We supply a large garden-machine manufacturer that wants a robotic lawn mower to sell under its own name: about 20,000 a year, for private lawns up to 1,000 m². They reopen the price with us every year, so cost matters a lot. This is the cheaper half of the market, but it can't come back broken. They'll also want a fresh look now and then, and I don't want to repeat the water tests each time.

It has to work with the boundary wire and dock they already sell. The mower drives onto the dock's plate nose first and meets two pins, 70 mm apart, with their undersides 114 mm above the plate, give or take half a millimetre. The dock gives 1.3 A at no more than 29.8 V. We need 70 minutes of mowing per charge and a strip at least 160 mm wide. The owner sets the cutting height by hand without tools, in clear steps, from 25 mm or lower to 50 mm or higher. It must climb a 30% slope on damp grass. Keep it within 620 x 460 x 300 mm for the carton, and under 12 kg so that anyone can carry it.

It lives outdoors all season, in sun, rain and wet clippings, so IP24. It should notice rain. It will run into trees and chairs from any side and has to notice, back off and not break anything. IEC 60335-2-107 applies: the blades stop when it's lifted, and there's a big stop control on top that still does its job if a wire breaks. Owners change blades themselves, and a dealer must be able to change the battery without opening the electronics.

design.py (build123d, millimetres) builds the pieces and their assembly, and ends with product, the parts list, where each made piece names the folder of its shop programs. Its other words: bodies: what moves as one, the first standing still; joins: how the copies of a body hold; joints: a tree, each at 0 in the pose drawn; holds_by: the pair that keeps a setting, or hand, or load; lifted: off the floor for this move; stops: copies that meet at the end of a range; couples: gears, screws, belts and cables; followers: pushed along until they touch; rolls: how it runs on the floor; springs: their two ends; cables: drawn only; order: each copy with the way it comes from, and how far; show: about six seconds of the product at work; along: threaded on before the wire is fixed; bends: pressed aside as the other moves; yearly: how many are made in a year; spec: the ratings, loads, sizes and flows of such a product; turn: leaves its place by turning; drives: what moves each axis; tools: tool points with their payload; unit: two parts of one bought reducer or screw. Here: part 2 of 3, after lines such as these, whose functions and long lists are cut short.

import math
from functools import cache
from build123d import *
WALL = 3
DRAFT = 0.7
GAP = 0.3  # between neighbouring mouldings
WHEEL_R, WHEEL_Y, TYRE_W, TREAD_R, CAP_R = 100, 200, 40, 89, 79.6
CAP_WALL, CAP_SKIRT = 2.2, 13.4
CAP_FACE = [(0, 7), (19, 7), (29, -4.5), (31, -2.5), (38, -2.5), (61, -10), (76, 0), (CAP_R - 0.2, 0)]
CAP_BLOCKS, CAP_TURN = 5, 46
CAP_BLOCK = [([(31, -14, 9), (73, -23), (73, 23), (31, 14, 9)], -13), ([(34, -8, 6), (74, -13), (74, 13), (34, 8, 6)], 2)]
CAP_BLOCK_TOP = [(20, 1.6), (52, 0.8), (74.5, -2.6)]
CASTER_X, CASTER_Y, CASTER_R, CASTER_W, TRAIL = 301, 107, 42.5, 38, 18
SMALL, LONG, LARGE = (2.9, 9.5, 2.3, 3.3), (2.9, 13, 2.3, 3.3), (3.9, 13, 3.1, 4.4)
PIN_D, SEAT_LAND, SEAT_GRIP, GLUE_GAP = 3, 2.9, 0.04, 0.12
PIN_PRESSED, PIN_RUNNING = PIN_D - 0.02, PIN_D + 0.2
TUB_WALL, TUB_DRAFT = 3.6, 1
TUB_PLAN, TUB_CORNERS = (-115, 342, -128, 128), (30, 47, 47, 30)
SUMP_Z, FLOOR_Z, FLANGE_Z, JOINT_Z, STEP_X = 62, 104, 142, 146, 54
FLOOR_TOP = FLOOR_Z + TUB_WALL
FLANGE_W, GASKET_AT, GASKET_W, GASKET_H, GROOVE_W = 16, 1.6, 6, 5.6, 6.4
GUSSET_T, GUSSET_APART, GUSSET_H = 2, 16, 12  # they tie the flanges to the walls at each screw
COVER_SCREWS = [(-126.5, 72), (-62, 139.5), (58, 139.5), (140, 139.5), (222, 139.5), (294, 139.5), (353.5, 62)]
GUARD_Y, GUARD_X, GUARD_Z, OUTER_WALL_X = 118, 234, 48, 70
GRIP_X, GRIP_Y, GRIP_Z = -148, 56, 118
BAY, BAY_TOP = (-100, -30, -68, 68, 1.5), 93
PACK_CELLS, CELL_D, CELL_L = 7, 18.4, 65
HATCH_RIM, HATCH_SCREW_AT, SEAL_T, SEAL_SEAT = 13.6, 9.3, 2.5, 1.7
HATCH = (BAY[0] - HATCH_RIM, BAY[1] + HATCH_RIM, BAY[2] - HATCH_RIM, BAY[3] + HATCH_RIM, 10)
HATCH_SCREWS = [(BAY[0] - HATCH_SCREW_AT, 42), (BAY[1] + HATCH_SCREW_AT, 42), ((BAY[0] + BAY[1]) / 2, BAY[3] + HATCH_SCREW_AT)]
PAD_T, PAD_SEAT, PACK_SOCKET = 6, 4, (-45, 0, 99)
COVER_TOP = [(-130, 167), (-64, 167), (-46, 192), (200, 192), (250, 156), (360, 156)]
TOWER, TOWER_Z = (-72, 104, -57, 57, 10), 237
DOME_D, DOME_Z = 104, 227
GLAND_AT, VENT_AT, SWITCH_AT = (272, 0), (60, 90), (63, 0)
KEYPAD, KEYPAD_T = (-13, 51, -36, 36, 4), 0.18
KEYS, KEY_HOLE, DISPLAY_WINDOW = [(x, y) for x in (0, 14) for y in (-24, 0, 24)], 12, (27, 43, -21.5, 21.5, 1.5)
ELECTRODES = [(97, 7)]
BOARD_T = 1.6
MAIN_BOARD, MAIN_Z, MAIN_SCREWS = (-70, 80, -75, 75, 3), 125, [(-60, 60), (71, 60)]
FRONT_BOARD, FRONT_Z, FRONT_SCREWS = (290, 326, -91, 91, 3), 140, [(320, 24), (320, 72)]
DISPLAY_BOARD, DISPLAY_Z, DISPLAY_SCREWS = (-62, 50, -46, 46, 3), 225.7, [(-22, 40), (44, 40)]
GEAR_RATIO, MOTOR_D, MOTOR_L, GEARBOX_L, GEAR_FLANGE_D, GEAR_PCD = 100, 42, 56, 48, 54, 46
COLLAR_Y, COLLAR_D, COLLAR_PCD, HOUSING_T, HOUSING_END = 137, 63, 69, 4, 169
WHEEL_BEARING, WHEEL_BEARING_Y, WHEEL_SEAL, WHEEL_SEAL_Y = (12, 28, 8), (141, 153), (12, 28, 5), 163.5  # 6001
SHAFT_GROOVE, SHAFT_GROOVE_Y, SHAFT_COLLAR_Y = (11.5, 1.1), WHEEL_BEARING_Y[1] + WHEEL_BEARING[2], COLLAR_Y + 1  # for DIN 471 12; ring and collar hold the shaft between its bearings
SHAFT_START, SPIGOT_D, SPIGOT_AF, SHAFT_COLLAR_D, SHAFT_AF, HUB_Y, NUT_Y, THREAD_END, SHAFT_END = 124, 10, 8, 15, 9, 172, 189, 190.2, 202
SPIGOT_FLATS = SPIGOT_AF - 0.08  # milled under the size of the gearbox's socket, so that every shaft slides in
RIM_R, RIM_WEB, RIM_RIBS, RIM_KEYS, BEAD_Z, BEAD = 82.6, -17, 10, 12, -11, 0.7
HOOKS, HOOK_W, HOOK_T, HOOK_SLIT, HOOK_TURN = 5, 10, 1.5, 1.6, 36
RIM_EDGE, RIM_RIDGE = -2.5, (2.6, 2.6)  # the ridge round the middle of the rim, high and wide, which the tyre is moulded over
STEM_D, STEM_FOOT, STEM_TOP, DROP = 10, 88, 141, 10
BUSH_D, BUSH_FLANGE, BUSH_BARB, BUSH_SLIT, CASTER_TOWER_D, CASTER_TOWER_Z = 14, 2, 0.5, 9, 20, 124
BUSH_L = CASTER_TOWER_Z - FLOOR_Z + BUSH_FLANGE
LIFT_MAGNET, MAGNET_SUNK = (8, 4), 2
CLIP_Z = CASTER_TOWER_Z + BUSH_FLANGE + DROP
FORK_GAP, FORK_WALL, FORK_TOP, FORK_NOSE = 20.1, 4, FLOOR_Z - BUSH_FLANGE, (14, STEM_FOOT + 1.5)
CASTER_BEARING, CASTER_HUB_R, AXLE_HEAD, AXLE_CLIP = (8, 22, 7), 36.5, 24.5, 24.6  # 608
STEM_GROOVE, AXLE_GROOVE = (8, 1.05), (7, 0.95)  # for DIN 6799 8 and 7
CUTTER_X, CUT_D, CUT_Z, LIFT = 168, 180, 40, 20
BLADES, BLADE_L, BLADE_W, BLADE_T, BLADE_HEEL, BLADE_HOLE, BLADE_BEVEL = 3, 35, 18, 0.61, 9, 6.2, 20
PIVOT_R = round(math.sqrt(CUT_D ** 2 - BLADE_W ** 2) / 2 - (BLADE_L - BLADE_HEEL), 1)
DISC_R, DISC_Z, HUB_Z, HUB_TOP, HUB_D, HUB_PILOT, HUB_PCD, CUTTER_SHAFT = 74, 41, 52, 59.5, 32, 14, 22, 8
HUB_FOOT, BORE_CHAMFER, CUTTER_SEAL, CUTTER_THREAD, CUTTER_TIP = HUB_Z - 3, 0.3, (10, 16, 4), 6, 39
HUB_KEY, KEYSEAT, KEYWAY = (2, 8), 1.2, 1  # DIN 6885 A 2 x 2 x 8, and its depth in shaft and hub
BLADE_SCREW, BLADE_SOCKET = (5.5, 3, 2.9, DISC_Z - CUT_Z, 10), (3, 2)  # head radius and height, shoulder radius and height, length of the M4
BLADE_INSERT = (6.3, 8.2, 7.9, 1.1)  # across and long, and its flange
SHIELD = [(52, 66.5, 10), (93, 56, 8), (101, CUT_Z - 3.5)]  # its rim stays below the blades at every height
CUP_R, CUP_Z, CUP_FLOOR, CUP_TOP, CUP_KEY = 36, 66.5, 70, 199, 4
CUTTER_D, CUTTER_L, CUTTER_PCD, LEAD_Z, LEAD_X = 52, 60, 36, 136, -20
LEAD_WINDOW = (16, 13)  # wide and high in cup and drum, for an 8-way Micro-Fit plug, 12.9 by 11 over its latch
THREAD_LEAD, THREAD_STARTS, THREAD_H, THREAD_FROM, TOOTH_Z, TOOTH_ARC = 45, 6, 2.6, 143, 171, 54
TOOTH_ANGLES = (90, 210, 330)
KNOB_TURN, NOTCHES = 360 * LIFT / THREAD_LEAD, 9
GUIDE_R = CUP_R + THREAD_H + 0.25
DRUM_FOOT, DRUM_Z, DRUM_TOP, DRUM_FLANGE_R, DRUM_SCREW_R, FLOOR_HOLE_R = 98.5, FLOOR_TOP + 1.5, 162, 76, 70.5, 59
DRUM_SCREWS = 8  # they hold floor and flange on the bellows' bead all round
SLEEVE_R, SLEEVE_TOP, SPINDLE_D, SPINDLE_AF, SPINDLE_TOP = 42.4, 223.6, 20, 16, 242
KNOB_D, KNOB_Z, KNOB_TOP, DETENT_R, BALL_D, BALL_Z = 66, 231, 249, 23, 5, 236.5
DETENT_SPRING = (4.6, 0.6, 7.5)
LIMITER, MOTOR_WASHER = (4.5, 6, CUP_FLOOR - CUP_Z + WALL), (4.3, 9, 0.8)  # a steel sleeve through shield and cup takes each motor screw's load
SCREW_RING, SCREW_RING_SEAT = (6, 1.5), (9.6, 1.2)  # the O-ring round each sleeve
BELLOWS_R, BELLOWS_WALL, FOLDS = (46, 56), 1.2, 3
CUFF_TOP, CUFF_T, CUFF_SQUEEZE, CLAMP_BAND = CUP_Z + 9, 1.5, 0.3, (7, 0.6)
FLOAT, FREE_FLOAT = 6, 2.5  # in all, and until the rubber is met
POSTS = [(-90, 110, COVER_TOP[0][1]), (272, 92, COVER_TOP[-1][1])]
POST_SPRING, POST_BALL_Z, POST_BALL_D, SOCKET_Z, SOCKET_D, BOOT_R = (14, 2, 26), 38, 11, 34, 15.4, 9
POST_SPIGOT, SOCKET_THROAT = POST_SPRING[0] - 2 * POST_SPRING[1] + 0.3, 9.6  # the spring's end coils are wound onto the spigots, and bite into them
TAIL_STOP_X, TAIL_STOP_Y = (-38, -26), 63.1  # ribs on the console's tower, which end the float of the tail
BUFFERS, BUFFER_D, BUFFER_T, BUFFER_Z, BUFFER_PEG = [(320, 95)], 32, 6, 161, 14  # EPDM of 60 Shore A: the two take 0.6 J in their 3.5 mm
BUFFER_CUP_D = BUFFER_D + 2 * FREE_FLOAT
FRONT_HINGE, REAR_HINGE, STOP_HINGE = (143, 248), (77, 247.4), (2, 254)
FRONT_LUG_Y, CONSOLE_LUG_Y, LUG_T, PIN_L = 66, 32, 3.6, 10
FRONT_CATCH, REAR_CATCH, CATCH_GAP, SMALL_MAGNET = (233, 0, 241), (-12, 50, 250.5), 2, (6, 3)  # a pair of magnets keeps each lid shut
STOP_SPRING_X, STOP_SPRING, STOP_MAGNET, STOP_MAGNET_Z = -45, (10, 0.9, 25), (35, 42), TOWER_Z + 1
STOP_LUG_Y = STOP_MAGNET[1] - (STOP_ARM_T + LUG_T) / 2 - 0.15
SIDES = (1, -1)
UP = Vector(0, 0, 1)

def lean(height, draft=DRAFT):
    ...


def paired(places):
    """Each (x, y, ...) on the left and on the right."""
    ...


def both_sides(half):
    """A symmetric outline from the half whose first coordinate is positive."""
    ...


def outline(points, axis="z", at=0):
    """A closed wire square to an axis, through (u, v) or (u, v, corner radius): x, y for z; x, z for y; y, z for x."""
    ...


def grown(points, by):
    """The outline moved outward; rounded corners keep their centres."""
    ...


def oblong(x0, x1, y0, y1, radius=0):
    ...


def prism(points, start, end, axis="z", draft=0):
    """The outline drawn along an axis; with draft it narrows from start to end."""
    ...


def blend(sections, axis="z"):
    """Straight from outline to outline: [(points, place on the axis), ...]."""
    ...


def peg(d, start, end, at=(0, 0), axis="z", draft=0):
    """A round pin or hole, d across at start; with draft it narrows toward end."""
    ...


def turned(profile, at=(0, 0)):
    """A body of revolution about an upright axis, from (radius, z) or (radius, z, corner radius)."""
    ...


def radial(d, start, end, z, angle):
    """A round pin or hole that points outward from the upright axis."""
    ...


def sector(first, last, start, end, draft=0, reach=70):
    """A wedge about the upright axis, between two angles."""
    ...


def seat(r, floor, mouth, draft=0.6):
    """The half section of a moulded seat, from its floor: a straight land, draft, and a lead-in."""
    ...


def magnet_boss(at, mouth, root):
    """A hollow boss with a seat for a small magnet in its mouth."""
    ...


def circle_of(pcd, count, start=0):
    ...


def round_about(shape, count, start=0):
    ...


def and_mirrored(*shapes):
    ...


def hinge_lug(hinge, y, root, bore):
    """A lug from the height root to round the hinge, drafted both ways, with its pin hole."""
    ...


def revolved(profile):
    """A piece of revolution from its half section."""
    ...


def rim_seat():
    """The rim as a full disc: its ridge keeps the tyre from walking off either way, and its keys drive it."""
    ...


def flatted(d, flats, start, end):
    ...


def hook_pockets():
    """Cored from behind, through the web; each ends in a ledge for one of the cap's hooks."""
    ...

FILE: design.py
@cache
def make_rim():
    """A ring on a web, ribbed on the inner side; glass-filled, for the pressure on the hub's flats."""
    bore, hub_in, hub_out, web = CAP_R + 0.15, HUB_Y - WHEEL_Y, NUT_Y - WHEEL_Y, RIM_WEB
    with BuildPart() as rim:
        add(rim_seat())
        add(turned([(0, hub_out), (8.8, hub_out), (9, web + 3.4), (bore - 0.05, web + 3.4), (bore + 0.1, RIM_EDGE - 0.5), (bore + 0.6, RIM_EDGE), (0, RIM_EDGE)]), mode=Mode.SUBTRACT)
        add(turned([(0, hub_in), (8.8, hub_in), (9, web), (bore - 0.1, web), (bore + 0.35, -TYRE_W), (0, -TYRE_W)]), mode=Mode.SUBTRACT)
        side = prism([(8, web + 1), (8, hub_in + 0.5), (bore + 1, 1 - TYRE_W), (bore + 1, web + 1)], -2, 2, "y")
        add(round_about(side & prism(oblong(0, 90, -1.3, 1.3), web + 1, -TYRE_W, draft=DRAFT), RIM_RIBS, 18))
        add([flatted(WHEEL_BEARING[0] + 0.1, SHAFT_AF + 0.1, hub_in, hub_out), *hook_pockets()], mode=Mode.SUBTRACT)
    return rim.part


def cap_body(depth):
    """The wheel cap's face with its five blocks, or what lies depth under it."""
    face = [(r, z - depth) for r, z in CAP_FACE]
    if depth:
        face[1:3], face[-2:] = [(r - 1.2, z) for r, z in face[1:3]], [(CAP_FACE[-2][0] + 0.6, -depth), (CAP_R - CAP_WALL, -depth)]
    body = turned([*face, (face[-1][0] + 0.25, -16), (0, -16)])
    top = prism([*[(r, z - depth) for r, z in CAP_BLOCK_TOP], (CAP_BLOCK_TOP[-1][0], -14.5), (20, -14.5)], -30, 30, "y")
    return body.fuse(*round_about(blend([(grown(plan, -0.7 * depth), z - depth) for plan, z in CAP_BLOCK]) & top, CAP_BLOCKS, CAP_TURN))


def hook_slits():
    slit = prism(oblong(CAP_R - 3, CAP_R + 2, HOOK_W / 2, HOOK_W / 2 + HOOK_SLIT), -16, -CAP_WALL - 0.3, draft=0.6)
    return [part for shape in and_mirrored(slit) for part in round_about(shape, HOOKS, HOOK_TURN)]


@cache
def make_wheel_cap():
    """Five thinned tongues in its skirt carry the hooks; a screwdriver under its edge prises it off."""
    half, root = HOOK_W / 2, -CAP_WALL - 0.3
    with BuildPart() as cap:
        add(cap_body(0) & peg(200, -CAP_SKIRT, 20))
        add(cap_body(CAP_WALL), mode=Mode.SUBTRACT)
        hook = turned([(CAP_R - 0.5, BEAD_Z + 1.5), (CAP_R + BEAD, BEAD_Z + 0.3), (CAP_R + BEAD, BEAD_Z - 0.3), (CAP_R - 0.5, BEAD_Z - 2.3)]) & prism(oblong(0, WHEEL_R, -half - 0.5, half + 0.5), -16, 0)
        add(round_about(hook, HOOKS, HOOK_TURN))
        thinned = peg(2 * (CAP_R - HOOK_T), -16, root, draft=DRAFT) & prism(oblong(CAP_R - 3, WHEEL_R, -half - 0.5, half + 0.5), -16, 0)
        add(round_about(thinned, HOOKS, HOOK_TURN) + hook_slits(), mode=Mode.SUBTRACT)
    return cap.part


# ---------------------------------------------------------------- wheel drives (z is the axle, outward from the middle of the mower)


@cache
def make_axle_housing(stock=0):
    """Two 6001 seats and a seal seat, moulded with stock and then bored, on a flange that closes the tub's collar; the gearbox hangs on its back."""
    r, width, face = WHEEL_BEARING[1] / 2 - SEAT_GRIP, WHEEL_BEARING[2], COLLAR_Y + HOUSING_T
    inner, outer = WHEEL_BEARING_Y[0] + width, WHEEL_BEARING_Y[1]
    bore = lambda floor, mouth: seat(r - stock, floor, mouth) if stock else seat(r, floor, mouth, 0)
    with BuildPart() as housing:
        add(revolved([(28, COLLAR_Y), (28, COLLAR_Y + 1.55), (30.7, COLLAR_Y + 1.55), (30.7, COLLAR_Y), (33, COLLAR_Y), (32.9, face), (17.8, face), (17.3, HOUSING_END),
                      *bore(outer, HOUSING_END)[::-1], (12, outer), (12.1, inner), *bore(inner, COLLAR_Y)]))
        ear = prism([(31, -7), (COLLAR_PCD / 2 + 5, -4.5, 3), (COLLAR_PCD / 2 + 5, 4.5, 3), (31, 7)], COLLAR_Y, face, draft=1)
        rib = prism([(16, face - 1), (29, face - 1), (29, face + 1), (16, HOUSING_END - 4)], -2, 2, "y") & prism(oblong(0, 40, -1.3, 1.3), face - 1, HOUSING_END, draft=DRAFT)
        add(round_about(ear, 4, 45) + round_about(rib, 4, 45))
        add([peg(4.4, COLLAR_Y, face, at) for at in circle_of(COLLAR_PCD, 4, 45) + circle_of(GEAR_PCD, 4)], mode=Mode.SUBTRACT)
    return housing.part


def shaft_profile():
    """(radius, z) from the gearbox's end to the M8 thread's tip."""
    journal, spigot, collar = WHEEL_BEARING[0] / 2, SPIGOT_D / 2, SHAFT_COLLAR_D / 2
    return [(spigot - 0.5, SHAFT_START), (spigot, SHAFT_START + 0.5), (spigot, SHAFT_COLLAR_Y), (collar, SHAFT_COLLAR_Y), (collar, WHEEL_BEARING_Y[0]), (journal, WHEEL_BEARING_Y[0]),
            (journal, NUT_Y - 0.6), (journal - 0.5, NUT_Y - 0.1), (4, NUT_Y - 0.1), (4, SHAFT_END - 0.8), (3.2, SHAFT_END)]


@cache
def make_wheel_shaft():
    with BuildPart() as shaft:
        add(revolved([(0, SHAFT_START), *shaft_profile(), (0, SHAFT_END)]))
        add(and_mirrored(prism(oblong(-9, 9, SPIGOT_FLATS / 2, 9), SHAFT_START, COLLAR_Y - 1), prism(oblong(-9, 9, SHAFT_AF / 2, 9), HUB_Y, NUT_Y)), mode=Mode.SUBTRACT)
        add(clip_groove(SHAFT_GROOVE, SHAFT_GROOVE_Y), mode=Mode.SUBTRACT)
    return shaft.part


GEARBOX_BACK = COLLAR_Y - GEARBOX_L
MOTOR_BACK = GEARBOX_BACK - MOTOR_L


def make_wheel_stator():
    r = MOTOR_D / 2
    return revolved([(0, MOTOR_BACK), (r - 1, MOTOR_BACK), (r, MOTOR_BACK + 1), (r, GEARBOX_BACK), (2.55, GEARBOX_BACK), (2.55, GEARBOX_BACK - 7), (11.4, GEARBOX_BACK - 7), (11.4, MOTOR_BACK + 12), (2.55, MOTOR_BACK + 12), (2.55, MOTOR_BACK + 4), (0, MOTOR_BACK + 4)])


def make_wheel_rotor():
    """The magnet rotor with the first stage's sun on its shaft."""
    return revolved([(0, MOTOR_BACK + 4.1), (2.5, MOTOR_BACK + 4.1), (2.5, MOTOR_BACK + 13), (11, MOTOR_BACK + 13), (11, GEARBOX_BACK - 8), (2.5, GEARBOX_BACK - 8), (2.5, GEARBOX_BACK + 0.1), (4.5, GEARBOX_BACK + 0.1), (4.5, GEARBOX_BACK + 9), (0, GEARBOX_BACK + 9)])


def make_gearbox():
    """The ring gear with its flange."""
    r, flange = MOTOR_D / 2, GEAR_FLANGE_D / 2
    with BuildPart() as gearbox:
        add(revolved([(17, GEARBOX_BACK), (r, GEARBOX_BACK), (r, COLLAR_Y - 7), (flange - 0.6, COLLAR_Y - 7), (flange, COLLAR_Y - 6.4), (flange, COLLAR_Y), (9.05, COLLAR_Y), (9.05, COLLAR_Y - 8), (17, COLLAR_Y - 8)]))
        add([peg(4, COLLAR_Y - 7, COLLAR_Y, at) for at in circle_of(GEAR_PCD, 4)], mode=Mode.SUBTRACT)
    return gearbox.part


def make_carrier():
    """The three planet stages and the output, with its socket for the wheel shaft."""
    with BuildPart() as carrier:
        add(revolved([(4.8, GEARBOX_BACK + 0.3), (16.7, GEARBOX_BACK + 0.3), (16.7, COLLAR_Y - 8.1), (9, COLLAR_Y - 8.1), (9, COLLAR_Y + 0.1), (0, COLLAR_Y + 0.1), (0, GEARBOX_BACK + 9.3), (4.8, GEARBOX_BACK + 9.3)]))
        add([flatted(SPIGOT_D + 0.06, SPIGOT_AF + 0.06, SHAFT_START - 1, COLLAR_Y), peg(SPIGOT_D + 0.06, COLLAR_Y - 2, COLLAR_Y + 1)], mode=Mode.SUBTRACT)
    return carrier.part


# ---------------------------------------------------------------- casters


@cache
def make_caster_hub():
    """z is the axle. A sunken web on the outer side, ribs on the inner, and a moulded 608 seat at each end; the fork keeps the bearings in."""
    half, r, deep = CASTER_W / 2, CASTER_BEARING[1] / 2 - SEAT_GRIP, CASTER_W / 2 - CASTER_BEARING[2]
    with BuildPart() as hub:
        add(revolved([(13.6, half), (14, half - 3), (25, half - 3), (26, half), (CASTER_HUB_R - 0.3, half), (CASTER_HUB_R + 0.2, -half), (CASTER_HUB_R - 2.4, -half), (CASTER_HUB_R - 3.2, half - 3), (28, half - 3), (27, half - 6),
                      (14, half - 6), (13.6, -half), *seat(r, -deep, -half, 1.2)[::-1], (9.7, -deep), (10, deep), *seat(r, deep, half, 1.2)]))
        add(round_about(prism(oblong(12.5, CASTER_HUB_R - 1.5, -1.1, 1.1), half - 2, 2 - half, draft=0.6) - peg(55, half - 4, half), 6))
    return hub.part


@cache
def make_caster_tyre():
    half = CASTER_W / 2
    return revolved([(CASTER_HUB_R - 0.3, half), (CASTER_R - 4.5, half), (CASTER_R - 1.2, half - 4, 4), (CASTER_R + 0.06, 0, 40), (CASTER_R - 1.2, 4 - half, 4), (CASTER_R - 4.5, -half), (CASTER_HUB_R + 0.2, -half)])


def fork_gap():
    return both_sides([(FORK_GAP + 0.1, CASTER_R - 10), (FORK_GAP - 0.5, STEM_FOOT, 3)])


def fork_side():
    crown, foot = STEM_FOOT + 4, CASTER_R - 9
    return [(-14, crown), (-TRAIL - 9, CASTER_R + 2, 20), (-TRAIL - 9.2, foot), (13 - TRAIL, foot), (13.8, crown - 14, 20), FORK_NOSE, (13.95, crown)]


@cache
def make_fork():
    """z is the stem, from the ground; the wheel trails toward -x."""
    crown, foot, outer, r = STEM_FOOT + 4, CASTER_R - 9, FORK_GAP + FORK_WALL, STEM_D / 2 - SEAT_GRIP
    front = both_sides([(outer + 0.1, foot), (outer - 0.6, crown, 7)])
    with BuildPart() as fork:
        add(prism(fork_side(), -30, 30, "y") & prism(front, -40, 40, "x"))
        add(prism(fork_gap(), -40, 40, "x"), mode=Mode.SUBTRACT)
        add(peg(17.6, crown - 1, FORK_TOP, draft=1))
        add(and_mirrored(prism([(7, crown - 1), (17, crown - 1), (17, crown + 0.5), (7, FORK_TOP - 2)], -2, 2, "x") & prism(oblong(-1.4, 1.4, 0, 30), crown - 1, FORK_TOP, draft=1)))
        add([turned([(0, STEM_FOOT), (r + 0.4, STEM_FOOT), (r, STEM_FOOT + 0.4), (r, STEM_FOOT + 7.5), (r + 0.07, FORK_TOP), (0, FORK_TOP)]), peg(CASTER_BEARING[0] + 0.1, -30, 30, (-TRAIL, CASTER_R), "y")], mode=Mode.SUBTRACT)
    return fork.part


def clip_groove(groove, z):
    d, width = groove
    return peg(2 * d, z, z + width) - peg(d, z, z + width)


def stem_profile():
    r, pocket, floor = STEM_D / 2, (LIFT_MAGNET[0] + GLUE_GAP) / 2, STEM_TOP - MAGNET_SUNK
    return [(0, STEM_FOOT - 2.5), (6.5, STEM_FOOT - 2.5), (7, STEM_FOOT - 2), (7, STEM_FOOT), (r, STEM_FOOT), (r, STEM_TOP - 0.3), (r - 0.3, STEM_TOP), (pocket, STEM_TOP), (pocket, floor), (0, floor)]


@cache
def make_caster_stem():
    with BuildPart() as stem:
        add(revolved(stem_profile()))
        add(clip_groove(STEM_GROOVE, CLIP_Z), mode=Mode.SUBTRACT)
    return stem.part


def axle_profile():
    r, end = CASTER_BEARING[0] / 2 - 0.01, -AXLE_CLIP - 3.4
    return [(0, end), (r - 0.5, end), (r, end + 0.5), (r, AXLE_HEAD), (6.5, AXLE_HEAD), (6.5, AXLE_HEAD + 2), (6, AXLE_HEAD + 2.5), (0, AXLE_HEAD + 2.5)]


@cache
def make_caster_axle():
    with BuildPart() as axle:
        add(revolved(axle_profile()))
        add(clip_groove(AXLE_GROOVE, -AXLE_CLIP - AXLE_GROOVE[1]), mode=Mode.SUBTRACT)
    return axle.part


def bush_slits():
    return round_about(prism(oblong(STEM_D / 2 - 1, BUSH_D / 2 + 1, -0.8, 0.8), BUSH_L + 1, BUSH_L - BUSH_SLIT, draft=1), 4, 45)


@cache
def make_bush():
    """z = 0 is the face over the flange. Its slit end snaps over the top of the tower, and the stem then keeps it spread."""
    bore, r, ledge = STEM_D / 2 + 0.06, BUSH_D / 2 - 0.03, CASTER_TOWER_Z - FLOOR_Z + 0.2
    with BuildPart() as bush:
        add(revolved([(bore + 0.4, -BUSH_FLANGE), (9, -BUSH_FLANGE), (9, 0), (r, 0), (r, ledge), (r + BUSH_BARB, ledge), (r + BUSH_BARB, ledge + 0.4), (r - 0.3, BUSH_L),
                      (bore + lean(BUSH_L + 1.6, 0.5), BUSH_L), (bore, 0.4 - BUSH_FLANGE)]))
        add(bush_slits(), mode=Mode.SUBTRACT)
    return bush.part


@cache
def make_tower_cap():
    """Stretched by 5% over the caster's tower, it shuts that off from the dry room."""
    r, foot, top = CASTER_TOWER_D / 2, CASTER_TOWER_Z - 8, STEM_TOP + 3.5
    return revolved([(r + 0.5, foot), (r + 2.2, foot), (r + 1.2, top + 2, 2), (0, top + 2), (0, top), (r - 0.8, top), (r - 0.5, CASTER_TOWER_Z), (r - 0.42, foot + 1)])


# ---------------------------------------------------------------- chassis


def tub_plan(by=0):
    return grown([(x, y, radius) for (x, y, _), radius in zip(oblong(*TUB_PLAN), TUB_CORNERS)], by)


def tub_body(depth=0):
    """The tub from outside, or what lies depth inside it: a sump at the rear, and a high floor over cutter and casters."""
    step = prism([(STEP_X - 4 - depth, 40), (400, 40), (400, FLOOR_Z + depth), (STEP_X + 4 - depth, FLOOR_Z + depth, 4 + depth)], -200, 200, "y")
    return prism(tub_plan(-depth + bool(depth) * lean(10, TUB_DRAFT)), FLANGE_Z + 10 * bool(depth), SUMP_Z + depth, draft=TUB_DRAFT) - step


def bay(by=0):
    return prism(grown(oblong(*BAY), by + 0.5), SUMP_Z, BAY_TOP + by, draft=TUB_DRAFT)


def band(plan, width, start, end):
    """A wall of that width on the outline."""
    return prism(grown(plan, width / 2), start, end, draft=DRAFT) - prism(grown(plan, -width / 2), start, end, draft=-DRAFT)


def boss(at, screw, root, end):
    """A screw boss that narrows toward its end."""
    return peg(2 * screw[0] + 0.4, end, root, at, draft=-DRAFT)


def wall(a, b, thickness, root, end):
    """A drafted rib from a to b in plan."""
    a, b = Vector(a), Vector(b)
    side = (b - a).normalized().cross(UP) * (thickness / 2)
    return prism([(p.X, p.Y) for p in (a + side, b + side, b - side, a - side)], root, end, draft=0.6)


def at_cover_screw(shape, at):
    """A shape drawn with x outward from the edge of the tub's plan, put at that screw."""
    x, y = at
    if abs(y) > TUB_PLAN[3]:
        return shape.moved(Location((x, math.copysign(TUB_PLAN[3], y), 0), (0, 0, math.copysign(90, y))))
    return shape.moved(Location((TUB_PLAN[x > 0], y, 0), (0, 0, 0 if x > 0 else 180)))


def cover_gussets(at):
    """One on each side of a screw, as high as the cover's wall allows."""
    foot = JOINT_Z + WALL
    top = min(foot + GUSSET_H, COVER_TOP[-1][1] - 0.5) if at[0] > COVER_TOP[3][0] else foot + GUSSET_H
    side = prism([(-3.5, foot - 1), (FLANGE_W - 2, foot - 1), (FLANGE_W - 2.1, foot + 1.5), (-1, top), (-3.5, top)], -GUSSET_APART, GUSSET_APART, "y")
    return [at_cover_screw(side & wall((-9, s * GUSSET_APART / 2), (FLANGE_W, s * GUSSET_APART / 2), GUSSET_T, foot - 1, top + 1), at) for s in SIDES]


def drum_holes():
    return circle_of(2 * DRUM_SCREW_R, DRUM_SCREWS, 180 / DRUM_SCREWS)


def drum_screws():
    return [(CUTTER_X + x, y) for x, y in drum_holes()]


def collar_screws():
    return [(x, WHEEL_R + z) for x, z in circle_of(COLLAR_PCD, 4, 45)]


@cache
def make_tub():
    side, sump_top, flange_under = TUB_PLAN[3] - 2.4, SUMP_Z + TUB_WALL, FLANGE_Z - TUB_WALL
    boards = [(at, BAY_TOP + 2 if at[0] < 0 else FLOOR_TOP - 1, MAIN_Z) for at in paired(MAIN_SCREWS)] + [(at, FLOOR_TOP - 1, FRONT_Z) for at in paired(FRONT_SCREWS)]
    towers = paired([(CASTER_X, CASTER_Y)])
    with BuildPart() as tub:
        add([tub_body(), prism(tub_plan(FLANGE_W), FLANGE_Z, flange_under, draft=1)])
        add([peg(COLLAR_D, s * side, s * COLLAR_Y, (0, WHEEL_R), "y", 1) for s in SIDES] + [peg(8.2, s * side, s * COLLAR_Y, at, "y", 1) for s in SIDES for at in collar_screws()])
        add(tub_body(TUB_WALL), mode=Mode.SUBTRACT)
        # the gasket's groove between two lips, and the bosses for the cover
        add([band(tub_plan(GASKET_AT + s * (GROOVE_W / 2 + 0.9)), 1.8, FLANGE_Z - 1, JOINT_Z) for s in SIDES])
        add([part for at in paired(COVER_SCREWS) for part in (boss(at, LARGE, FLANGE_Z - 1, JOINT_Z), boss(at, LARGE, FLANGE_Z - 1, JOINT_Z - 14))])
        add([at_cover_screw(wall((-2, 0), (9, 0), GUSSET_T + 0.4, FLANGE_Z - 1, FLANGE_Z - GUSSET_H + 2.5), at) for at in paired(COVER_SCREWS)])
        # the outer wall round the front half
        add(band(tub_plan(FLANGE_W - 1.7), 3, FLANGE_Z - 1, FLOOR_Z) & prism(oblong(OUTER_WALL_X, 400, -200, 200), FLANGE_Z, FLOOR_Z, draft=1))
        # battery bay, carrying grip, blade guards and floor ribs
        add([bay(TUB_WALL), *[boss(at, LARGE, sump_top - 1, SUMP_Z + 12) for at in paired(HATCH_SCREWS)]])
        add(prism(oblong(GRIP_X, TUB_PLAN[0] - 8, -GRIP_Y, GRIP_Y, 6), FLANGE_Z, GRIP_Z, draft=1) - prism(oblong(GRIP_X + TUB_WALL, 0, TUB_WALL - GRIP_Y, GRIP_Y - TUB_WALL, 3), flange_under, GRIP_Z, draft=-1))
        guard = wall((STEP_X - 2.5, GUARD_Y), (GUARD_X, GUARD_Y), 4, FLOOR_Z + 1, GUARD_Z) - tub_body(1.5)
        add(and_mirrored(guard, *[wall((x, GUARD_Y - 12), (x, GUARD_Y), 2.8, FLOOR_Z + 1, GUARD_Z + 12) for x in (90, 130, 190, GUARD_X - 4)]))
        ribs = [wall((x, -side), (x, side), 2.6, FLOOR_TOP - 1, FLOOR_TOP + 9) for x in (84, 254, 282)] + and_mirrored(*[wall((STEP_X + 4, y), (TUB_PLAN[1] - 3, y), 2.6, FLOOR_TOP - 1, FLOOR_TOP + 8) for y in (86,)])
        cradles = and_mirrored(wall((-18, 50), (18, 50), 3, sump_top - 1, WHEEL_R - 10) - peg(MOTOR_D + 0.6, 40, 60, (0, WHEEL_R), "y"))
        add(ribs + cradles)
        add([peg(CASTER_TOWER_D, CASTER_TOWER_Z, FLOOR_TOP - 1, at, draft=-DRAFT) for at in towers] + [boss(at, SMALL, root, end) for at, root, end in boards])
        add([part for at in drum_screws() for part in (boss(at, LARGE, FLOOR_TOP - 1, DRUM_Z), boss(at, LARGE, FLOOR_Z + 1, DRUM_Z - 13))])
        add([bay(), prism(oblong(PACK_SOCKET[0] - 7, PACK_SOCKET[0] + 7, -12, 12, 3), BAY_TOP - 1, BAY_TOP + 6), peg(2 * FLOOR_HOLE_R, FLOOR_TOP + 1, FLOOR_Z - 1, (CUTTER_X, 0), draft=1), *[peg(BUSH_D, FLOOR_Z, CASTER_TOWER_Z, at) for at in towers]], mode=Mode.SUBTRACT)
        add([peg(GEAR_FLANGE_D + 0.6, s * COLLAR_Y, s * (side - 4), (0, WHEEL_R), "y", 0.6) for s in SIDES], mode=Mode.SUBTRACT)
        pilots = [peg(LARGE[2], JOINT_Z, JOINT_Z - 11.5, at) for at in paired(COVER_SCREWS)] + [peg(LARGE[2], SUMP_Z, SUMP_Z + 9.5, at) for at in paired(HATCH_SCREWS)] + [peg(LARGE[2], DRUM_Z, DRUM_Z - 10.5, at) for at in drum_screws()]
        pilots += [peg(LARGE[2], s * COLLAR_Y, s * (COLLAR_Y - 10.5), at, "y") for s in SIDES for at in collar_screws()] + [peg(SMALL[2], end, end - 9.5, at) for at, _, end in boards]
        add(pilots + [peg(3.8, root - 3, end - 12, at, draft=1) for at, root, end in boards], mode=Mode.SUBTRACT)
    return tub.part


@cache
def make_gasket():
    """Closed-cell sponge, squeezed by 1.6 mm: about 0.4 N for each millimetre of its length."""
    plan = tub_plan(GASKET_AT)
    with BuildPart() as gasket:
        add(prism(grown(plan, GASKET_W / 2), FLANGE_Z, FLANGE_Z + GASKET_H) - prism(grown(plan, -GASKET_W / 2), FLANGE_Z, FLANGE_Z + GASKET_H))
        chamfer(gasket.edges().group_by(Axis.Z)[0] + gasket.edges().group_by(Axis.Z)[-1], 0.9)
    return gasket.part


def cover_body(depth=0):
    """The cover from outside, or what lies depth inside it: a hump, the console's tower and the dome over the height unit."""
    foot = JOINT_Z - 10 * bool(depth)
    roof = prism(grown([(COVER_TOP[0][0], 100), (COVER_TOP[-1][0], 100), *[(x, z, 8 if 0 < k < 5 else 0) for k, (x, z) in enumerate(reversed(COVER_TOP))]], -depth), -200, 200, "y")
    hump = prism(tub_plan(-1.4 - depth + lean(JOINT_Z - foot, 3)), foot, 200, draft=3) & roof
    return hump.fuse(prism(grown(oblong(*TOWER), -depth), TOWER_Z - depth, 160, draft=-1), peg(DOME_D - 2 * depth - 4, DOME_Z - depth, 160, (CUTTER_X, 0), draft=-1.5))


def buffer_peg():
    """A hollow peg in a ribbed collar, on which the buffer sits; the shell's cup meets the collar only when the rubber is squeezed home."""
    foot, r, collar, top = COVER_TOP[-1][1] - 1, BUFFER_PEG / 2, BUFFER_CUP_D / 2 - FLOAT, BUFFER_Z + BUFFER_T + 1.5
    return [turned([(r - 2.4, foot), (r + 0.08, foot), (r - 0.05, top - 1), (r - 0.7, top), (r - 2.2, top)]),
            turned([(collar - 2.3, foot), (collar, foot), (collar - 0.07, BUFFER_Z), (collar - 2.2, BUFFER_Z)]),
            *round_about(wall((r - 1, 0), (collar - 1, 0), 1.8, foot, BUFFER_Z), 6)]


@cache
def make_cover():
    under = TOWER_Z - WALL
    detent = (CUTTER_X + DETENT_R, 0)
    with BuildPart() as cover:
        add([cover_body(), prism(tub_plan(FLANGE_W), JOINT_Z, JOINT_Z + WALL, draft=1)])
        add(cover_body(WALL), mode=Mode.SUBTRACT)
        add([wall((x, -121), (x, 121), 2.2, COVER_TOP[2][1] - 2, COVER_TOP[2][1] - 12) - prism(oblong(-60, 240, -TOWER[3] + 1, TOWER[3] - 1), 150, 200) for x in (-10, 30, 80)])
        add([rib for at in paired(COVER_SCREWS) for rib in cover_gussets(at)])
        # spigots for the post springs, collars for their boots, the buffers' pegs, and the ribs that end the float of the tail
        spigot = POST_SPIGOT / 2
        add([turned([(2.6, z - 1), (spigot + 0.03, z - 1), (spigot - 0.03, z + 5), (spigot - 0.7, z + 6), (2.8, z + 6)], (x, y)) for x, y, z in paired(POSTS)])
        add([turned([(7.4, z - 1), (BOOT_R + 0.1, z - 1), (BOOT_R + 0.05, z + 3), (BOOT_R - 0.4, z + 3.6), (7.6, z + 3.6)], (x, y)) for x, y, z in paired(POSTS)])
        add([part.moved(Location((*at, 0))) for at in paired(BUFFERS) for part in buffer_peg()])
        add(and_mirrored(*[prism(oblong(x - 1, x + 1, TOWER[3] - 1, TAIL_STOP_Y - 0.1), TOWER_Z - 1, COVER_TOP[2][1] - 1, draft=-0.6) for x in TAIL_STOP_X]))
        # the knob's collar with its O-ring seat, the detent's pocket and the dial's pointer
        add([peg(SPINDLE_D + 8, DOME_Z - 1, KNOB_Z - 0.2, (CUTTER_X, 0), draft=1), peg(BALL_D + 4, DOME_Z - 1, BALL_Z + 0.7, detent, draft=1)])
        add(prism([(CUTTER_X + KNOB_D / 2 + 3, 0), (CUTTER_X + KNOB_D / 2 + 10, -3), (CUTTER_X + KNOB_D / 2 + 10, 3)], DOME_Z - 1, DOME_Z + 0.8))
        add([peg(SPINDLE_D + GAP, DOME_Z - 5, KNOB_Z, (CUTTER_X, 0)), peg(SPINDLE_D + 3.3, KNOB_Z - 2.8, KNOB_Z, (CUTTER_X, 0)), peg(BALL_D + 0.2, BALL_Z - BALL_D / 2 - DETENT_SPRING[2], BALL_Z + 1, detent)], mode=Mode.SUBTRACT)
        # the console: hinge lugs, the lid's catch, spring peg, bosses, and the holes for keys, display and switch
        add(and_mirrored(*[hinge_lug(hinge, y, TOWER_Z - 1, PIN_PRESSED) for hinge, y in ((REAR_HINGE, CONSOLE_LUG_Y), (STOP_HINGE, STOP_LUG_Y))]))
        add(magnet_boss(REAR_CATCH[:2], REAR_CATCH[2], TOWER_Z - 1))
        add(peg(STOP_SPRING[0] - 2.2, TOWER_Z - 1, TOWER_Z + 3, (STOP_SPRING_X, 0), draft=2) - peg(4.4, TOWER_Z, TOWER_Z + 3, (STOP_SPRING_X, 0)))
        add([boss(at, SMALL, under + 1, DISPLAY_Z + BOARD_T) for at in paired(DISPLAY_SCREWS)] + [peg(6.4, under + 1, under - 4, at, draft=1) for at in paired(ELECTRODES)])
        holes = [peg(SMALL[2], DISPLAY_Z, under + 1.7, at) for at in paired(DISPLAY_SCREWS)] + [peg(PIN_D + GLUE_GAP, under - 5, TOWER_Z, at) for at in paired(ELECTRODES)] + [peg(KEY_HOLE, under, TOWER_Z, at) for at in KEYS]
        holes += [prism(oblong(*DISPLAY_WINDOW), under, TOWER_Z), prism(oblong(SWITCH_AT[0] - 6.45, SWITCH_AT[0] + 6.45, -9.6, 9.6), under, TOWER_Z)]
        holes += [peg(12.2, 150, 160, GLAND_AT), peg(12.2, 185, 195, VENT_AT), *[peg(LARGE[3], JOINT_Z, JOINT_Z + WALL, at) for at in paired(COVER_SCREWS)]]
        add(holes, mode=Mode.SUBTRACT)
    return cover.part


@cache
def make_hatch():
    """Its rim meets the tub when the foam seal is squeezed by a third."""
    top = SUMP_Z - SEAL_SEAT
    with BuildPart() as hatch:
        add(prism(oblong(*HATCH), SUMP_Z, top - WALL, draft=1))
        add(prism(grown(oblong(*BAY), 4.4), top, SUMP_Z, draft=-1), mode=Mode.SUBTRACT)
        add([wall((x, BAY[2] + 4), (x, BAY[3] - 4), 2, top - 1, SUMP_Z + 2) for x in (BAY[0] + 12, BAY[1] - 12)])
        add([peg(LARGE[3] + 0.1, top - WALL, SUMP_Z, at, draft=1) for at in paired(HATCH_SCREWS)], mode=Mode.SUBTRACT)
    return hatch.part


def flat_piece(plan, thickness, hole=None):
    with BuildPart() as piece:
        with BuildSketch():
            add(Face(outline(plan)))
            if hole:
                add(Face(outline(hole)), mode=Mode.SUBTRACT)
        extrude(amount=thickness)
    return piece.part


def hatch_seal_plan():
    return grown(oblong(*BAY), 4), grown(oblong(*BAY), 0.7)


def battery_pad_plan():
    return oblong(BAY[0] + 16, BAY[0] + 40, -35, 35, 4)


def make_hatch_seal():
    return flat_piece(hatch_seal_plan()[0], SEAL_T, hatch_seal_plan()[1])


def make_battery_pad():
    return flat_piece(battery_pad_plan(), PAD_T)


def make_keypad():
    return flat_piece(oblong(*KEYPAD), KEYPAD_T)


def electrode_profile():
    r = PIN_D / 2
    return [(0, -11), (r - 0.3, -11), (r, -10.7), (r, 0), (3, 0), (3, 1.2), (2.4, 1.8), (0, 1.8)]


def make_electrode():
    return revolved(electrode_profile())


def bare_board(plan, screws):
    with BuildPart() as board:
        add(flat_piece(oblong(*plan), BOARD_T))
        with Locations(*[(x, y, BOARD_T) for x, y in paired(screws)]):
            Hole(1.6)
    return board.part


def make_main_board():
    return bare_board(MAIN_BOARD, MAIN_SCREWS)


def make_front_board():
    return bare_board(FRONT_BOARD, FRONT_SCREWS)


def make_display_board():
    return bare_board(DISPLAY_BOARD, DISPLAY_SCREWS)


def make_battery():
    """Seven 18650 cells side by side in their holder, with the protection board and its keyed socket on top."""
    middle, foot, pitch = (BAY[0] + BAY[1]) / 2, SUMP_Z + 2, CELL_D + 0.6
    half = PACK_CELLS * pitch / 2 + 1
    with BuildPart() as pack:
        add([peg(CELL_D, middle - CELL_L / 2, middle + CELL_L / 2, ((k - PACK_CELLS // 2) * pitch, foot + 10.5), "x") for k in range(PACK_CELLS)])
        add([prism(oblong(-half, half, foot, foot + 21, 2), middle + s * (CELL_L / 2 - 12), middle + s * (CELL_L / 2 + 2), "x") for s in SIDES])
        add(prism(oblong(middle - 30, middle + 30, -55, 55, 2), foot + 19, BAY_TOP - PAD_SEAT))
        add(prism(oblong(PACK_SOCKET[0] - 4, PACK_SOCKET[0] + 4, -7, 7), foot + 19, PACK_SOCKET[2]))
    return pack.part

# ---------------------------------------------------------------- cutter and height unit (about the cutter's axis, at their own heights)


def helical(section, z, first, last):
    """A piece of the height thread between two angles: the section (radius, rise) lies at the height z at angle 0."""
    start, radius = z + THREAD_LEAD * first / 360, CUP_R + THREAD_H / 2
    path = Edge.make_helix(THREAD_LEAD, THREAD_LEAD * (last - first) / 360, radius, center=(0, 0, start))
    return Solid.sweep(Face(outline([(r, start + rise) for r, rise in section], "y")), path, is_frenet=True).rotate(Axis.Z, first)


def thread_section(root, tip):
    """A 60 degree ridge with a quarter of a millimetre of play on each flank."""
    half = lambda r: THREAD_LEAD / THREAD_STARTS / 4 - 0.12 + math.copysign(1, root - tip) * (r - CUP_R - THREAD_H / 2) * math.tan(math.radians(30))
    return [(root, -half(root)), (tip, -half(tip)), (tip, half(tip)), (root, half(root))]


@cache
def make_cup():
    """It carries the cutter motor. The six-start thread stops short of the mould's parting, where two keys run in the drum; its foot is the seat of the bellows' cuff."""
    pitch, crest, nose = THREAD_LEAD / THREAD_STARTS, CUP_R + THREAD_H, CUTTER_SEAL[0] / 2 + 0.6
    with BuildPart() as cup:
        add(revolved([(nose, CUP_Z - 5.2), (10.8, CUP_Z - 5.2), (11, CUP_Z), (CUP_R - 0.6, CUP_Z), (CUP_R - 0.1, CUP_Z + 0.5), (CUP_R, CUFF_TOP), (crest, CUFF_TOP), (crest, CUFF_TOP + 1.7), (CUP_R, CUFF_TOP + 2), (CUP_R, CUP_TOP),
                      (CUP_R - 2.1, CUP_TOP), (CUP_R - 3.3, CUP_FLOOR), (CUTTER_SEAL[1] / 2, CUP_FLOOR), (CUTTER_SEAL[1] / 2, CUP_Z - 3.2), (nose, CUP_Z - 3.2)]))
        level = TOOTH_Z - THREAD_LEAD / 4 + pitch / 2
        zone = prism(oblong(-33.8, 33.8, THREAD_FROM, CUP_TOP - 0.5), 0, 50, "y", 1)
        ridges = [helical(thread_section(CUP_R - 0.5, crest), level + k * pitch, 10, 170) & zone for k in range(-5, 5)]
        root = turned(oblong(CUP_R - 0.8, CUP_R + 0.1, THREAD_FROM - 1, CUP_TOP)) & zone
        add([part.rotate(Axis.Z, turn) for part in (root, *ridges) if part for turn in (0, 180)])
        key = prism(oblong(CUP_R - 1, crest, -CUP_KEY / 2, CUP_KEY / 2), CUFF_TOP + 1, THREAD_FROM - 2)
        add(round_about(key, 4))
        add([peg(LIMITER[1] - 2 * SEAT_GRIP, CUP_Z, CUP_FLOOR, at) + peg(SCREW_RING_SEAT[0], CUP_FLOOR - SCREW_RING_SEAT[1], CUP_FLOOR, at) for at in circle_of(CUTTER_PCD, 4, 45)], mode=Mode.SUBTRACT)
        # the motor's lead lies coiled in the cup until the drum is on; then its plug goes out through this window and the drum's slot
        wide, high = LEAD_WINDOW
        add(prism(oblong(LEAD_X - wide / 2, LEAD_X + wide / 2, LEAD_Z - high / 2, LEAD_Z + high / 2, 1.5), 10, 50, "y", -0.6), mode=Mode.SUBTRACT)
    return cup.part


def stop_arc():
    """The angle that the sleeve's lug and the drum's post each take up."""
    return 180 - KNOB_TURN


@cache
def make_drum():
    """It guides the cup, carries the sleeve and clamps the bellows' lip; the motor's plug and lead pass through the slot."""
    flange_top, outer = DRUM_Z + 3.4, GUIDE_R + 3.7
    with BuildPart() as drum:
        add(revolved([(GUIDE_R, DRUM_FOOT), (outer - 0.4, DRUM_FOOT), (outer, DRUM_Z), (DRUM_FLANGE_R, DRUM_Z), (DRUM_FLANGE_R - 0.1, flange_top), (outer + 0.5, flange_top), (outer, DRUM_TOP), (GUIDE_R + 0.65, DRUM_TOP)]))
        rail = prism(oblong(CUP_R + 0.4, GUIDE_R + 2, CUP_KEY / 2 + 0.15, CUP_KEY / 2 + 3.2), DRUM_FOOT, DRUM_TOP, draft=0.55)
        add([part for shape in and_mirrored(rail) for part in round_about(shape, 2)])
        gusset = prism([(outer - 1, flange_top - 1), (DRUM_FLANGE_R - 12, flange_top - 1), (DRUM_FLANGE_R - 12, flange_top + 1), (outer - 1, DRUM_TOP - 14)], -2, 2, "y") & prism(oblong(0, 90, -1.3, 1.3), flange_top - 1, DRUM_TOP, draft=0.6)
        add(round_about(gusset, 4))
        post = turned([(outer - 1, flange_top - 1), (outer + 4.4, flange_top - 1), (outer + 3.6, DRUM_TOP + 8), (SLEEVE_R + 0.8, DRUM_TOP + 8), (SLEEVE_R + 0.7, DRUM_TOP), (outer - 1, DRUM_TOP)])
        add([post & sector(270 + s * (stop_arc() / 2 - 5.8), 270 + s * (stop_arc() / 2 + 0.8), DRUM_Z, DRUM_TOP + 10, 0.6) for s in SIDES])
        add([peg(LARGE[3], DRUM_Z, flange_top, at) for at in drum_holes()], mode=Mode.SUBTRACT)
        add(prism(oblong(LEAD_X - LEAD_WINDOW[0] / 2, LEAD_X + LEAD_WINDOW[0] / 2, 15, 50), flange_top, DRUM_TOP, draft=-0.6), mode=Mode.SUBTRACT)
    return drum.part


def sleeve_windows():
    ring_top = TOOTH_Z + 8
    return [sector(a - TOOTH_ARC / 2 - 4, a + TOOTH_ARC / 2 + 4, ring_top, SLEEVE_TOP + 1, -DRAFT) - peg(SPINDLE_D + 12, ring_top, SLEEVE_TOP + 1) for a in TOOTH_ANGLES]


@cache
def make_sleeve():
    """A cage with three teeth in its ring, open above them so that it leaves the mould; its spindle carries the knob."""
    roof, r = SLEEVE_TOP - 3, SPINDLE_D / 2
    with BuildPart() as sleeve:
        add(revolved([(GUIDE_R + 0.5, DRUM_TOP), (SLEEVE_R, DRUM_TOP), (SLEEVE_R - 0.8, SLEEVE_TOP, 2), (r + 0.08, SLEEVE_TOP), (r - 0.12, SPINDLE_TOP - 0.6), (r - 0.7, SPINDLE_TOP), (0, SPINDLE_TOP), (0, SPINDLE_TOP - 13), (3.6, SPINDLE_TOP - 13),
                      (3.8, SPINDLE_TOP - 2.6), (5.6, SPINDLE_TOP - 2.6), (5.8, SPINDLE_TOP - 10), (7, SPINDLE_TOP - 12), (7.2, roof), (GUIDE_R - 0.3, roof)]))
        add(sleeve_windows(), mode=Mode.SUBTRACT)
        tooth = helical(thread_section(GUIDE_R + 0.9, CUP_R + 0.4), TOOTH_Z, -TOOTH_ARC / 2, TOOTH_ARC / 2)
        add([tooth.rotate(Axis.Z, a) for a in TOOTH_ANGLES])
        lug = turned([(SLEEVE_R - 1, DRUM_TOP + 0.5), (SLEEVE_R + 3.6, DRUM_TOP + 0.5), (SLEEVE_R + 3.6, DRUM_TOP + 3.3), (SLEEVE_R - 1, DRUM_TOP + 3.3)])
        add(lug & sector(90 - stop_arc() / 2, 90 + stop_arc() / 2, DRUM_TOP, DRUM_TOP + 9))
        add([*and_mirrored(prism(oblong(-12, 12, SPINDLE_AF / 2, 12), SPINDLE_TOP - 7, SPINDLE_TOP, draft=-DRAFT)), peg(LARGE[2] + 0.1, SPINDLE_TOP, SPINDLE_TOP - 11, draft=0.6)], mode=Mode.SUBTRACT)
    return sleeve.part


@cache
def make_knob():
    """The ring on its underside has a notch for the ball at each 5 mm of height, and its top a tick."""
    r, under, track = KNOB_D / 2, KNOB_TOP - 2.5, BALL_Z + BALL_D / 2 - 1
    with BuildPart() as knob:
        add(revolved([(LARGE[3] / 2, SPINDLE_TOP), (LARGE[3] / 2, SPINDLE_TOP + 2.5), (9.6, SPINDLE_TOP + 2.5), (9.9, KNOB_TOP), (r - 0.4, KNOB_TOP, 2), (r, KNOB_Z), (r - 2.2, KNOB_Z), (r - 2.7, under), (DETENT_R + 1.4, under), (DETENT_R + 1.2, track),
                      (DETENT_R - 1.2, track), (DETENT_R - 1.4, under), (12.7, under), (12.4, KNOB_Z), (SPINDLE_D / 2 + 0.1, KNOB_Z), (SPINDLE_D / 2 - 0.03, SPINDLE_TOP)]))
        add(and_mirrored(prism(oblong(-7, 7, SPINDLE_AF / 2 + 0.08, 10.4), SPINDLE_TOP - 6.8, SPINDLE_TOP + 1, draft=-DRAFT)))
        add(round_about(peg(3.4, KNOB_Z, KNOB_TOP - 3, (r - 0.3, 0), draft=1.5), 2 * NOTCHES, 10))
        add(round_about(radial(BALL_D, DETENT_R - 3, DETENT_R + 3, BALL_Z, 0), NOTCHES) + round_about(prism(oblong(r - 11, r - 4, -0.6, 0.6), KNOB_TOP - 0.4, KNOB_TOP + 1), NOTCHES), mode=Mode.SUBTRACT)
    return knob.part


def bellows_folds():
    low, high = CUFF_TOP + 3.5, FLOOR_TOP - 1
    return [(BELLOWS_R[1 - k % 2], low + (high - low) * k / (2 * FOLDS)) for k in range(2 * FOLDS + 1)]


@cache
def make_bellows():
    """The bead on its top lip is squeezed between drum and tub, and a band draws its cuff onto the foot of the cup, each by a fifth."""
    (inner, outer), t, folds = BELLOWS_R, BELLOWS_WALL, bellows_folds()
    rise = folds[1][1] - folds[0][1]
    thick, top, bore = t * math.hypot(outer - inner, rise) / rise / 2, FLOOR_TOP + 1.4, CUP_R - CUFF_SQUEEZE / 2
    bead = lambda r, z, high: [(r + 0.9, z), (r + 0.5, z + high), (r - 0.5, z + high), (r - 0.9, z)]
    return revolved([(bore, CUP_Z), (bore + CUFF_T, CUP_Z), (bore + CUFF_T, CUFF_TOP - t), (inner, CUFF_TOP - t), *[(r + thick, z) for r, z in folds], (outer + thick, FLOOR_TOP), (FLOOR_HOLE_R + 6, FLOOR_TOP), (FLOOR_HOLE_R + 6, top),
                     *bead(FLOOR_HOLE_R + 3, top, 0.5), (outer - thick, top), *[(r - thick, z) for r, z in reversed(folds)], (inner - 0.3, CUFF_TOP), (bore, CUFF_TOP)])


@cache
def make_shield():
    (r0, z0, _), (r1, z1, _), (r2, z2) = SHIELD
    with BuildPart() as shield:
        add(revolved([(11.2, z0), *SHIELD, (r2 - 3.2, z2), (r1 - 2, z1 - 2.6, 5), (r0 - 0.4, z0 - WALL, 7), (11.2, z0 - WALL)]))
        with PolarLocations(CUTTER_PCD / 2, 4, 45):
            Cylinder(LIMITER[1] / 2 + 0.15, 200, mode=Mode.SUBTRACT)
    return shield.part


def hub_profile():
    r, pilot, foot = HUB_D / 2, HUB_PILOT / 2, HUB_FOOT
    return [(pilot - 0.5, foot), (pilot, foot + 0.5), (pilot, HUB_Z), (r - 0.5, HUB_Z), (r, HUB_Z + 0.5), (r, HUB_TOP - 0.5), (r - 0.5, HUB_TOP)]


@cache
def make_cutter_hub():
    """A locknut draws it against the shoulder of the motor's shaft, and a key drives it."""
    bore, foot = CUTTER_SHAFT / 2, HUB_FOOT
    with BuildPart() as hub:
        add(revolved([(bore, foot + BORE_CHAMFER), (bore + BORE_CHAMFER, foot), *hub_profile(), (bore + BORE_CHAMFER, HUB_TOP), (bore, HUB_TOP - BORE_CHAMFER)]))
        add([prism(oblong(0, bore + KEYWAY, -HUB_KEY[0] / 2, HUB_KEY[0] / 2), foot, HUB_TOP), *[peg(4, HUB_Z, HUB_TOP, at) for at in circle_of(HUB_PCD, 3, 60)]], mode=Mode.SUBTRACT)
    return hub.part


@cache
def make_disc():
    """A dished plate with a boss for each blade's insert, whose flange lies flush underneath as the seat of the screw's shoulder."""
    top, pivots, (d, length, flange, deep) = DISC_Z + 3.4, circle_of(2 * PIVOT_R, BLADES), BLADE_INSERT
    with BuildPart() as disc:
        add(revolved([(HUB_PILOT / 2 + 0.1, HUB_Z), (22, HUB_Z, 6), (48, top, 8), (DISC_R - 2.4, top), (DISC_R - 2.3, top + 3), (DISC_R - 0.1, top + 3), (DISC_R, DISC_Z), (47.5, DISC_Z, 11), (21.5, HUB_Z - 3, 3), (HUB_PILOT / 2 + 0.1, HUB_Z - 3)]))
        add([peg(2 * d, top - 1, DISC_Z + length, at, draft=1) for at in pivots])
        add([peg(d - 2 * SEAT_GRIP, DISC_Z, DISC_Z + length, at) + peg(flange + 0.1, DISC_Z, DISC_Z + deep, at) for at in pivots], mode=Mode.SUBTRACT)
        add([peg(4.4, HUB_Z - 4, HUB_Z, at) for at in circle_of(HUB_PCD, 3, 60)], mode=Mode.SUBTRACT)
    return disc.part


@cache
def make_blade():
    """Both long edges are ground, so that it cuts either way round."""
    run = BLADE_T / math.tan(math.radians(BLADE_BEVEL))
    with BuildPart() as blade:
        with BuildSketch(Plane.YZ.offset(-BLADE_HEEL)):
            Polygon(*both_sides([(BLADE_W / 2, 0), (BLADE_W / 2 - run, BLADE_T)]), align=None)
        extrude(amount=BLADE_L)
        Cylinder(BLADE_HOLE / 2, 4, mode=Mode.SUBTRACT)
    return blade.part


@cache
def make_blade_screw():
    """z = 0 is under the head."""
    head, high, shoulder, step, length = BLADE_SCREW
    with BuildPart() as screw:
        add(revolved([(0, high), (head - 1.5, high), (head, high - 1.5), (head, 0), (shoulder, 0), (shoulder, -step), (2, -step), (2, -step - length + 0.5), (1.5, -step - length), (0, -step - length)]))
        with BuildSketch(Plane.XY.offset(high)):
            RegularPolygon(BLADE_SOCKET[0] / 2, 6, major_radius=False)
        extrude(amount=-BLADE_SOCKET[1], mode=Mode.SUBTRACT)
    return screw.part


def make_cutter_stator():
    r, top, bore = CUTTER_D / 2, CUP_FLOOR + CUTTER_L, CUTTER_SEAL[0] / 2 + 0.05
    with BuildPart() as stator:
        add(revolved([(bore, CUP_FLOOR - 1.5), (7.95, CUP_FLOOR - 1.5), (7.95, CUP_FLOOR), (r, CUP_FLOOR), (r, top - 1), (r - 1, top), (0, top), (0, top - 3), (bore, top - 3), (bore, top - 12), (13.4, top - 12), (13.4, CUP_FLOOR + 9), (bore, CUP_FLOOR + 9)]))
        add([peg(4, CUP_FLOOR, CUP_FLOOR + 8, at) for at in circle_of(CUTTER_PCD, 4, 45)], mode=Mode.SUBTRACT)
    return stator.part


def make_hub_key(less=0):
    (side, length), floor, middle = HUB_KEY, CUTTER_SHAFT / 2 - KEYSEAT, (HUB_FOOT + HUB_TOP) / 2
    with BuildPart() as key:
        with BuildSketch(Plane.YZ.offset(floor)):
            with Locations((0, middle)):
                SlotOverall(length, side - less, rotation=90)
        extrude(amount=side)
    return key.part


def make_cutter_rotor():
    """Its shaft steps down to the hub's seat, with a tight keyseat (P9), and ends in a thread."""
    r, journal, thread, top = CUTTER_SHAFT / 2 - 0.01, CUTTER_SEAL[0] / 2 - 0.01, CUTTER_THREAD / 2, CUP_FLOOR + CUTTER_L
    with BuildPart() as rotor:
        add(revolved([(0, CUTTER_TIP), (thread - 0.6, CUTTER_TIP), (thread, CUTTER_TIP + 0.6), (thread, HUB_FOOT + 0.4), (r - 0.4, HUB_FOOT + 0.4), (r, HUB_FOOT + 0.8), (r, HUB_TOP), (journal - 0.2, HUB_TOP), (journal, HUB_TOP + 0.6),
                      (journal, CUP_FLOOR + 9.1), (13, CUP_FLOOR + 9.1), (13, top - 12.1), (journal, top - 12.1), (journal, top - 4), (0, top - 4)]))
        add(make_hub_key(less=0.02), mode=Mode.SUBTRACT)
    return rotor.part


# ---------------------------------------------------------------- standard parts


def tapping_screw(screw):
    d, length = screw[:2]
    r, head = d / 2, 0.95 * d
    return revolved([(0, -length), (0.2 * r, -length), (r, 0.8 * d - length), (r, 0), (head, 0), (head, 0.48 * d), (0.65 * head, 0.83 * d), (0, 0.83 * d)])


def machine_screw(d, length, head, high, top):
    return revolved([(0, -length), (d / 2 - 0.45, -length), (d / 2, 0.48 - length), (d / 2, 0), (head / 2, 0), (head / 2, 0.4 * high if top < 0.8 * head else 0.9 * high), (top / 2, high), (0, high)])


def ring(bore, outside, thickness):
    return revolved(oblong(bore / 2, outside / 2, 0, thickness))


def hex_nut(d, flats, high, collar=0):
    with BuildPart() as nut:
        with BuildSketch():
            RegularPolygon(flats / 2, 6, major_radius=False)
        extrude(amount=high)
        if collar:
            add(peg(0.93 * flats, high, high + collar, draft=18))
        add(peg(d, 0, high + collar), mode=Mode.SUBTRACT)
    return nut.part


def e_clip(groove, outside, thickness):
    with BuildPart() as clip:
        add(ring(groove, outside, thickness))
        add(prism([(0, -0.41 * groove), (outside, -0.41 * groove), (outside, 0.41 * groove), (0, 0.41 * groove)], 0, thickness), mode=Mode.SUBTRACT)
    return clip.part


def circlip(groove, thickness):
    """An external retaining ring with its two eyes."""
    r = groove / 2
    with BuildPart() as clip:
        with BuildSketch():
            with Locations((-0.35, 0)):
                Circle(r + 1.45)
            with PolarLocations(r + 1.3, 2, -18, 72):
                Circle(1.45)
                Circle(0.7, mode=Mode.SUBTRACT)
            Circle(r, mode=Mode.SUBTRACT)
            with Locations((r, 0)):
                Rectangle(r, 1.2, mode=Mode.SUBTRACT)
        extrude(amount=thickness)
    return clip.part


def make_blade_insert():
    """z = 0 is the face of its flange; the mouth is bored free for the run-out of the screw's thread."""
    d, length, flange, deep = BLADE_INSERT
    return revolved([(2.1, 0), (flange / 2, 0), (flange / 2, deep), (d / 2, deep), (d / 2, length - 0.5), (d / 2 - 0.3, length), (2, length), (2, deep + 0.2), (2.1, deep + 0.1)])


def make_bellows_clamp():
    """As closed, with its ear pinched."""
    (wide, t), r = CLAMP_BAND, CUP_R + CUFF_T - CUFF_SQUEEZE
    with BuildPart() as clamp:
        add(ring(2 * r, 2 * (r + t), wide))
        add(prism([(r + 0.2, -2), (r + 3.5, -4), (r + 3.5, 4), (r + 0.2, 2)], 0, wide))
        add(prism([(r + t, -1.4), (r + 3.5 - t, -2.8), (r + 3.5 - t, 2.8), (r + t, 1.4)], 0, wide), mode=Mode.SUBTRACT)
    return clamp.part


def bearing_rings(bore, outside, width):
    split, a, b, edge = (bore + 0.32 * (outside - bore)) / 2, bore / 2, outside / 2, 0.3
    inner = [(a, edge), (a + edge, 0), (split, 0), (split, width), (a + edge, width), (a, width - edge)]
    outer = [(split + 0.05, 0), (b - edge, 0), (b, edge), (b, width - edge), (b - edge, width), (split + 0.05, width)]
    return revolved(inner), revolved(outer)


def o_ring(bore, cord):
    return Solid.make_torus((bore + cord) / 2, cord / 2)


def lip_seal(bore, outside, width):
    a, b = bore / 2, outside / 2 + 0.12  # the rubber case stands over its seat
    return revolved([(a, 0.6), (a + 1.4, 0.6), (a + 1.6, width - 1.5), (b - 1.3, width - 1.5), (b - 1.3, 0), (b, 0), (b, width), (a + 0.4, width), (a, 2)])


def dowel(length):
    r = PIN_D / 2
    return revolved([(0, 0), (r - 0.3, 0), (r, 0.3), (r, length - 0.3), (r - 0.3, length), (0, length)])


def make_gland():
    with BuildPart() as gland:
        add(revolved([(3, -8), (6, -8), (6, 5.5), (8.4, 5.5), (8.4, 16), (6, 22), (3, 22)]))
        add(hex_nut(6, 15, 3.5))
    return gland.part


def make_rocker_switch():
    """For the standard 19.2 x 12.9 cut-out; two sprung arms catch under the panel."""
    with BuildPart() as switch:
        add(round_about(prism([(7, -11), (9.2, -11), (10.1, -WALL - 0.05), (9.3, -WALL - 0.05), (8.5, -10), (7, -10)], -2.5, 2.5, "y"), 2))
        add([prism(oblong(-9.5, 9.5, -6.35, 6.35), -2.4, 0), prism(oblong(-7.8, 7.8, -6.35, 6.35), -11, 0)])
        add([prism(oblong(-10.5, 10.5, -7.5, 7.5), 0, 2), prism(oblong(-3.9, 3.9, -2.4, 2.4), -17.1, -11), prism([(-8.3, 2), (8.3, 2), (8.3, 5.1), (-8.3, 3.1)], -5, 5, "y")])
    return switch.part
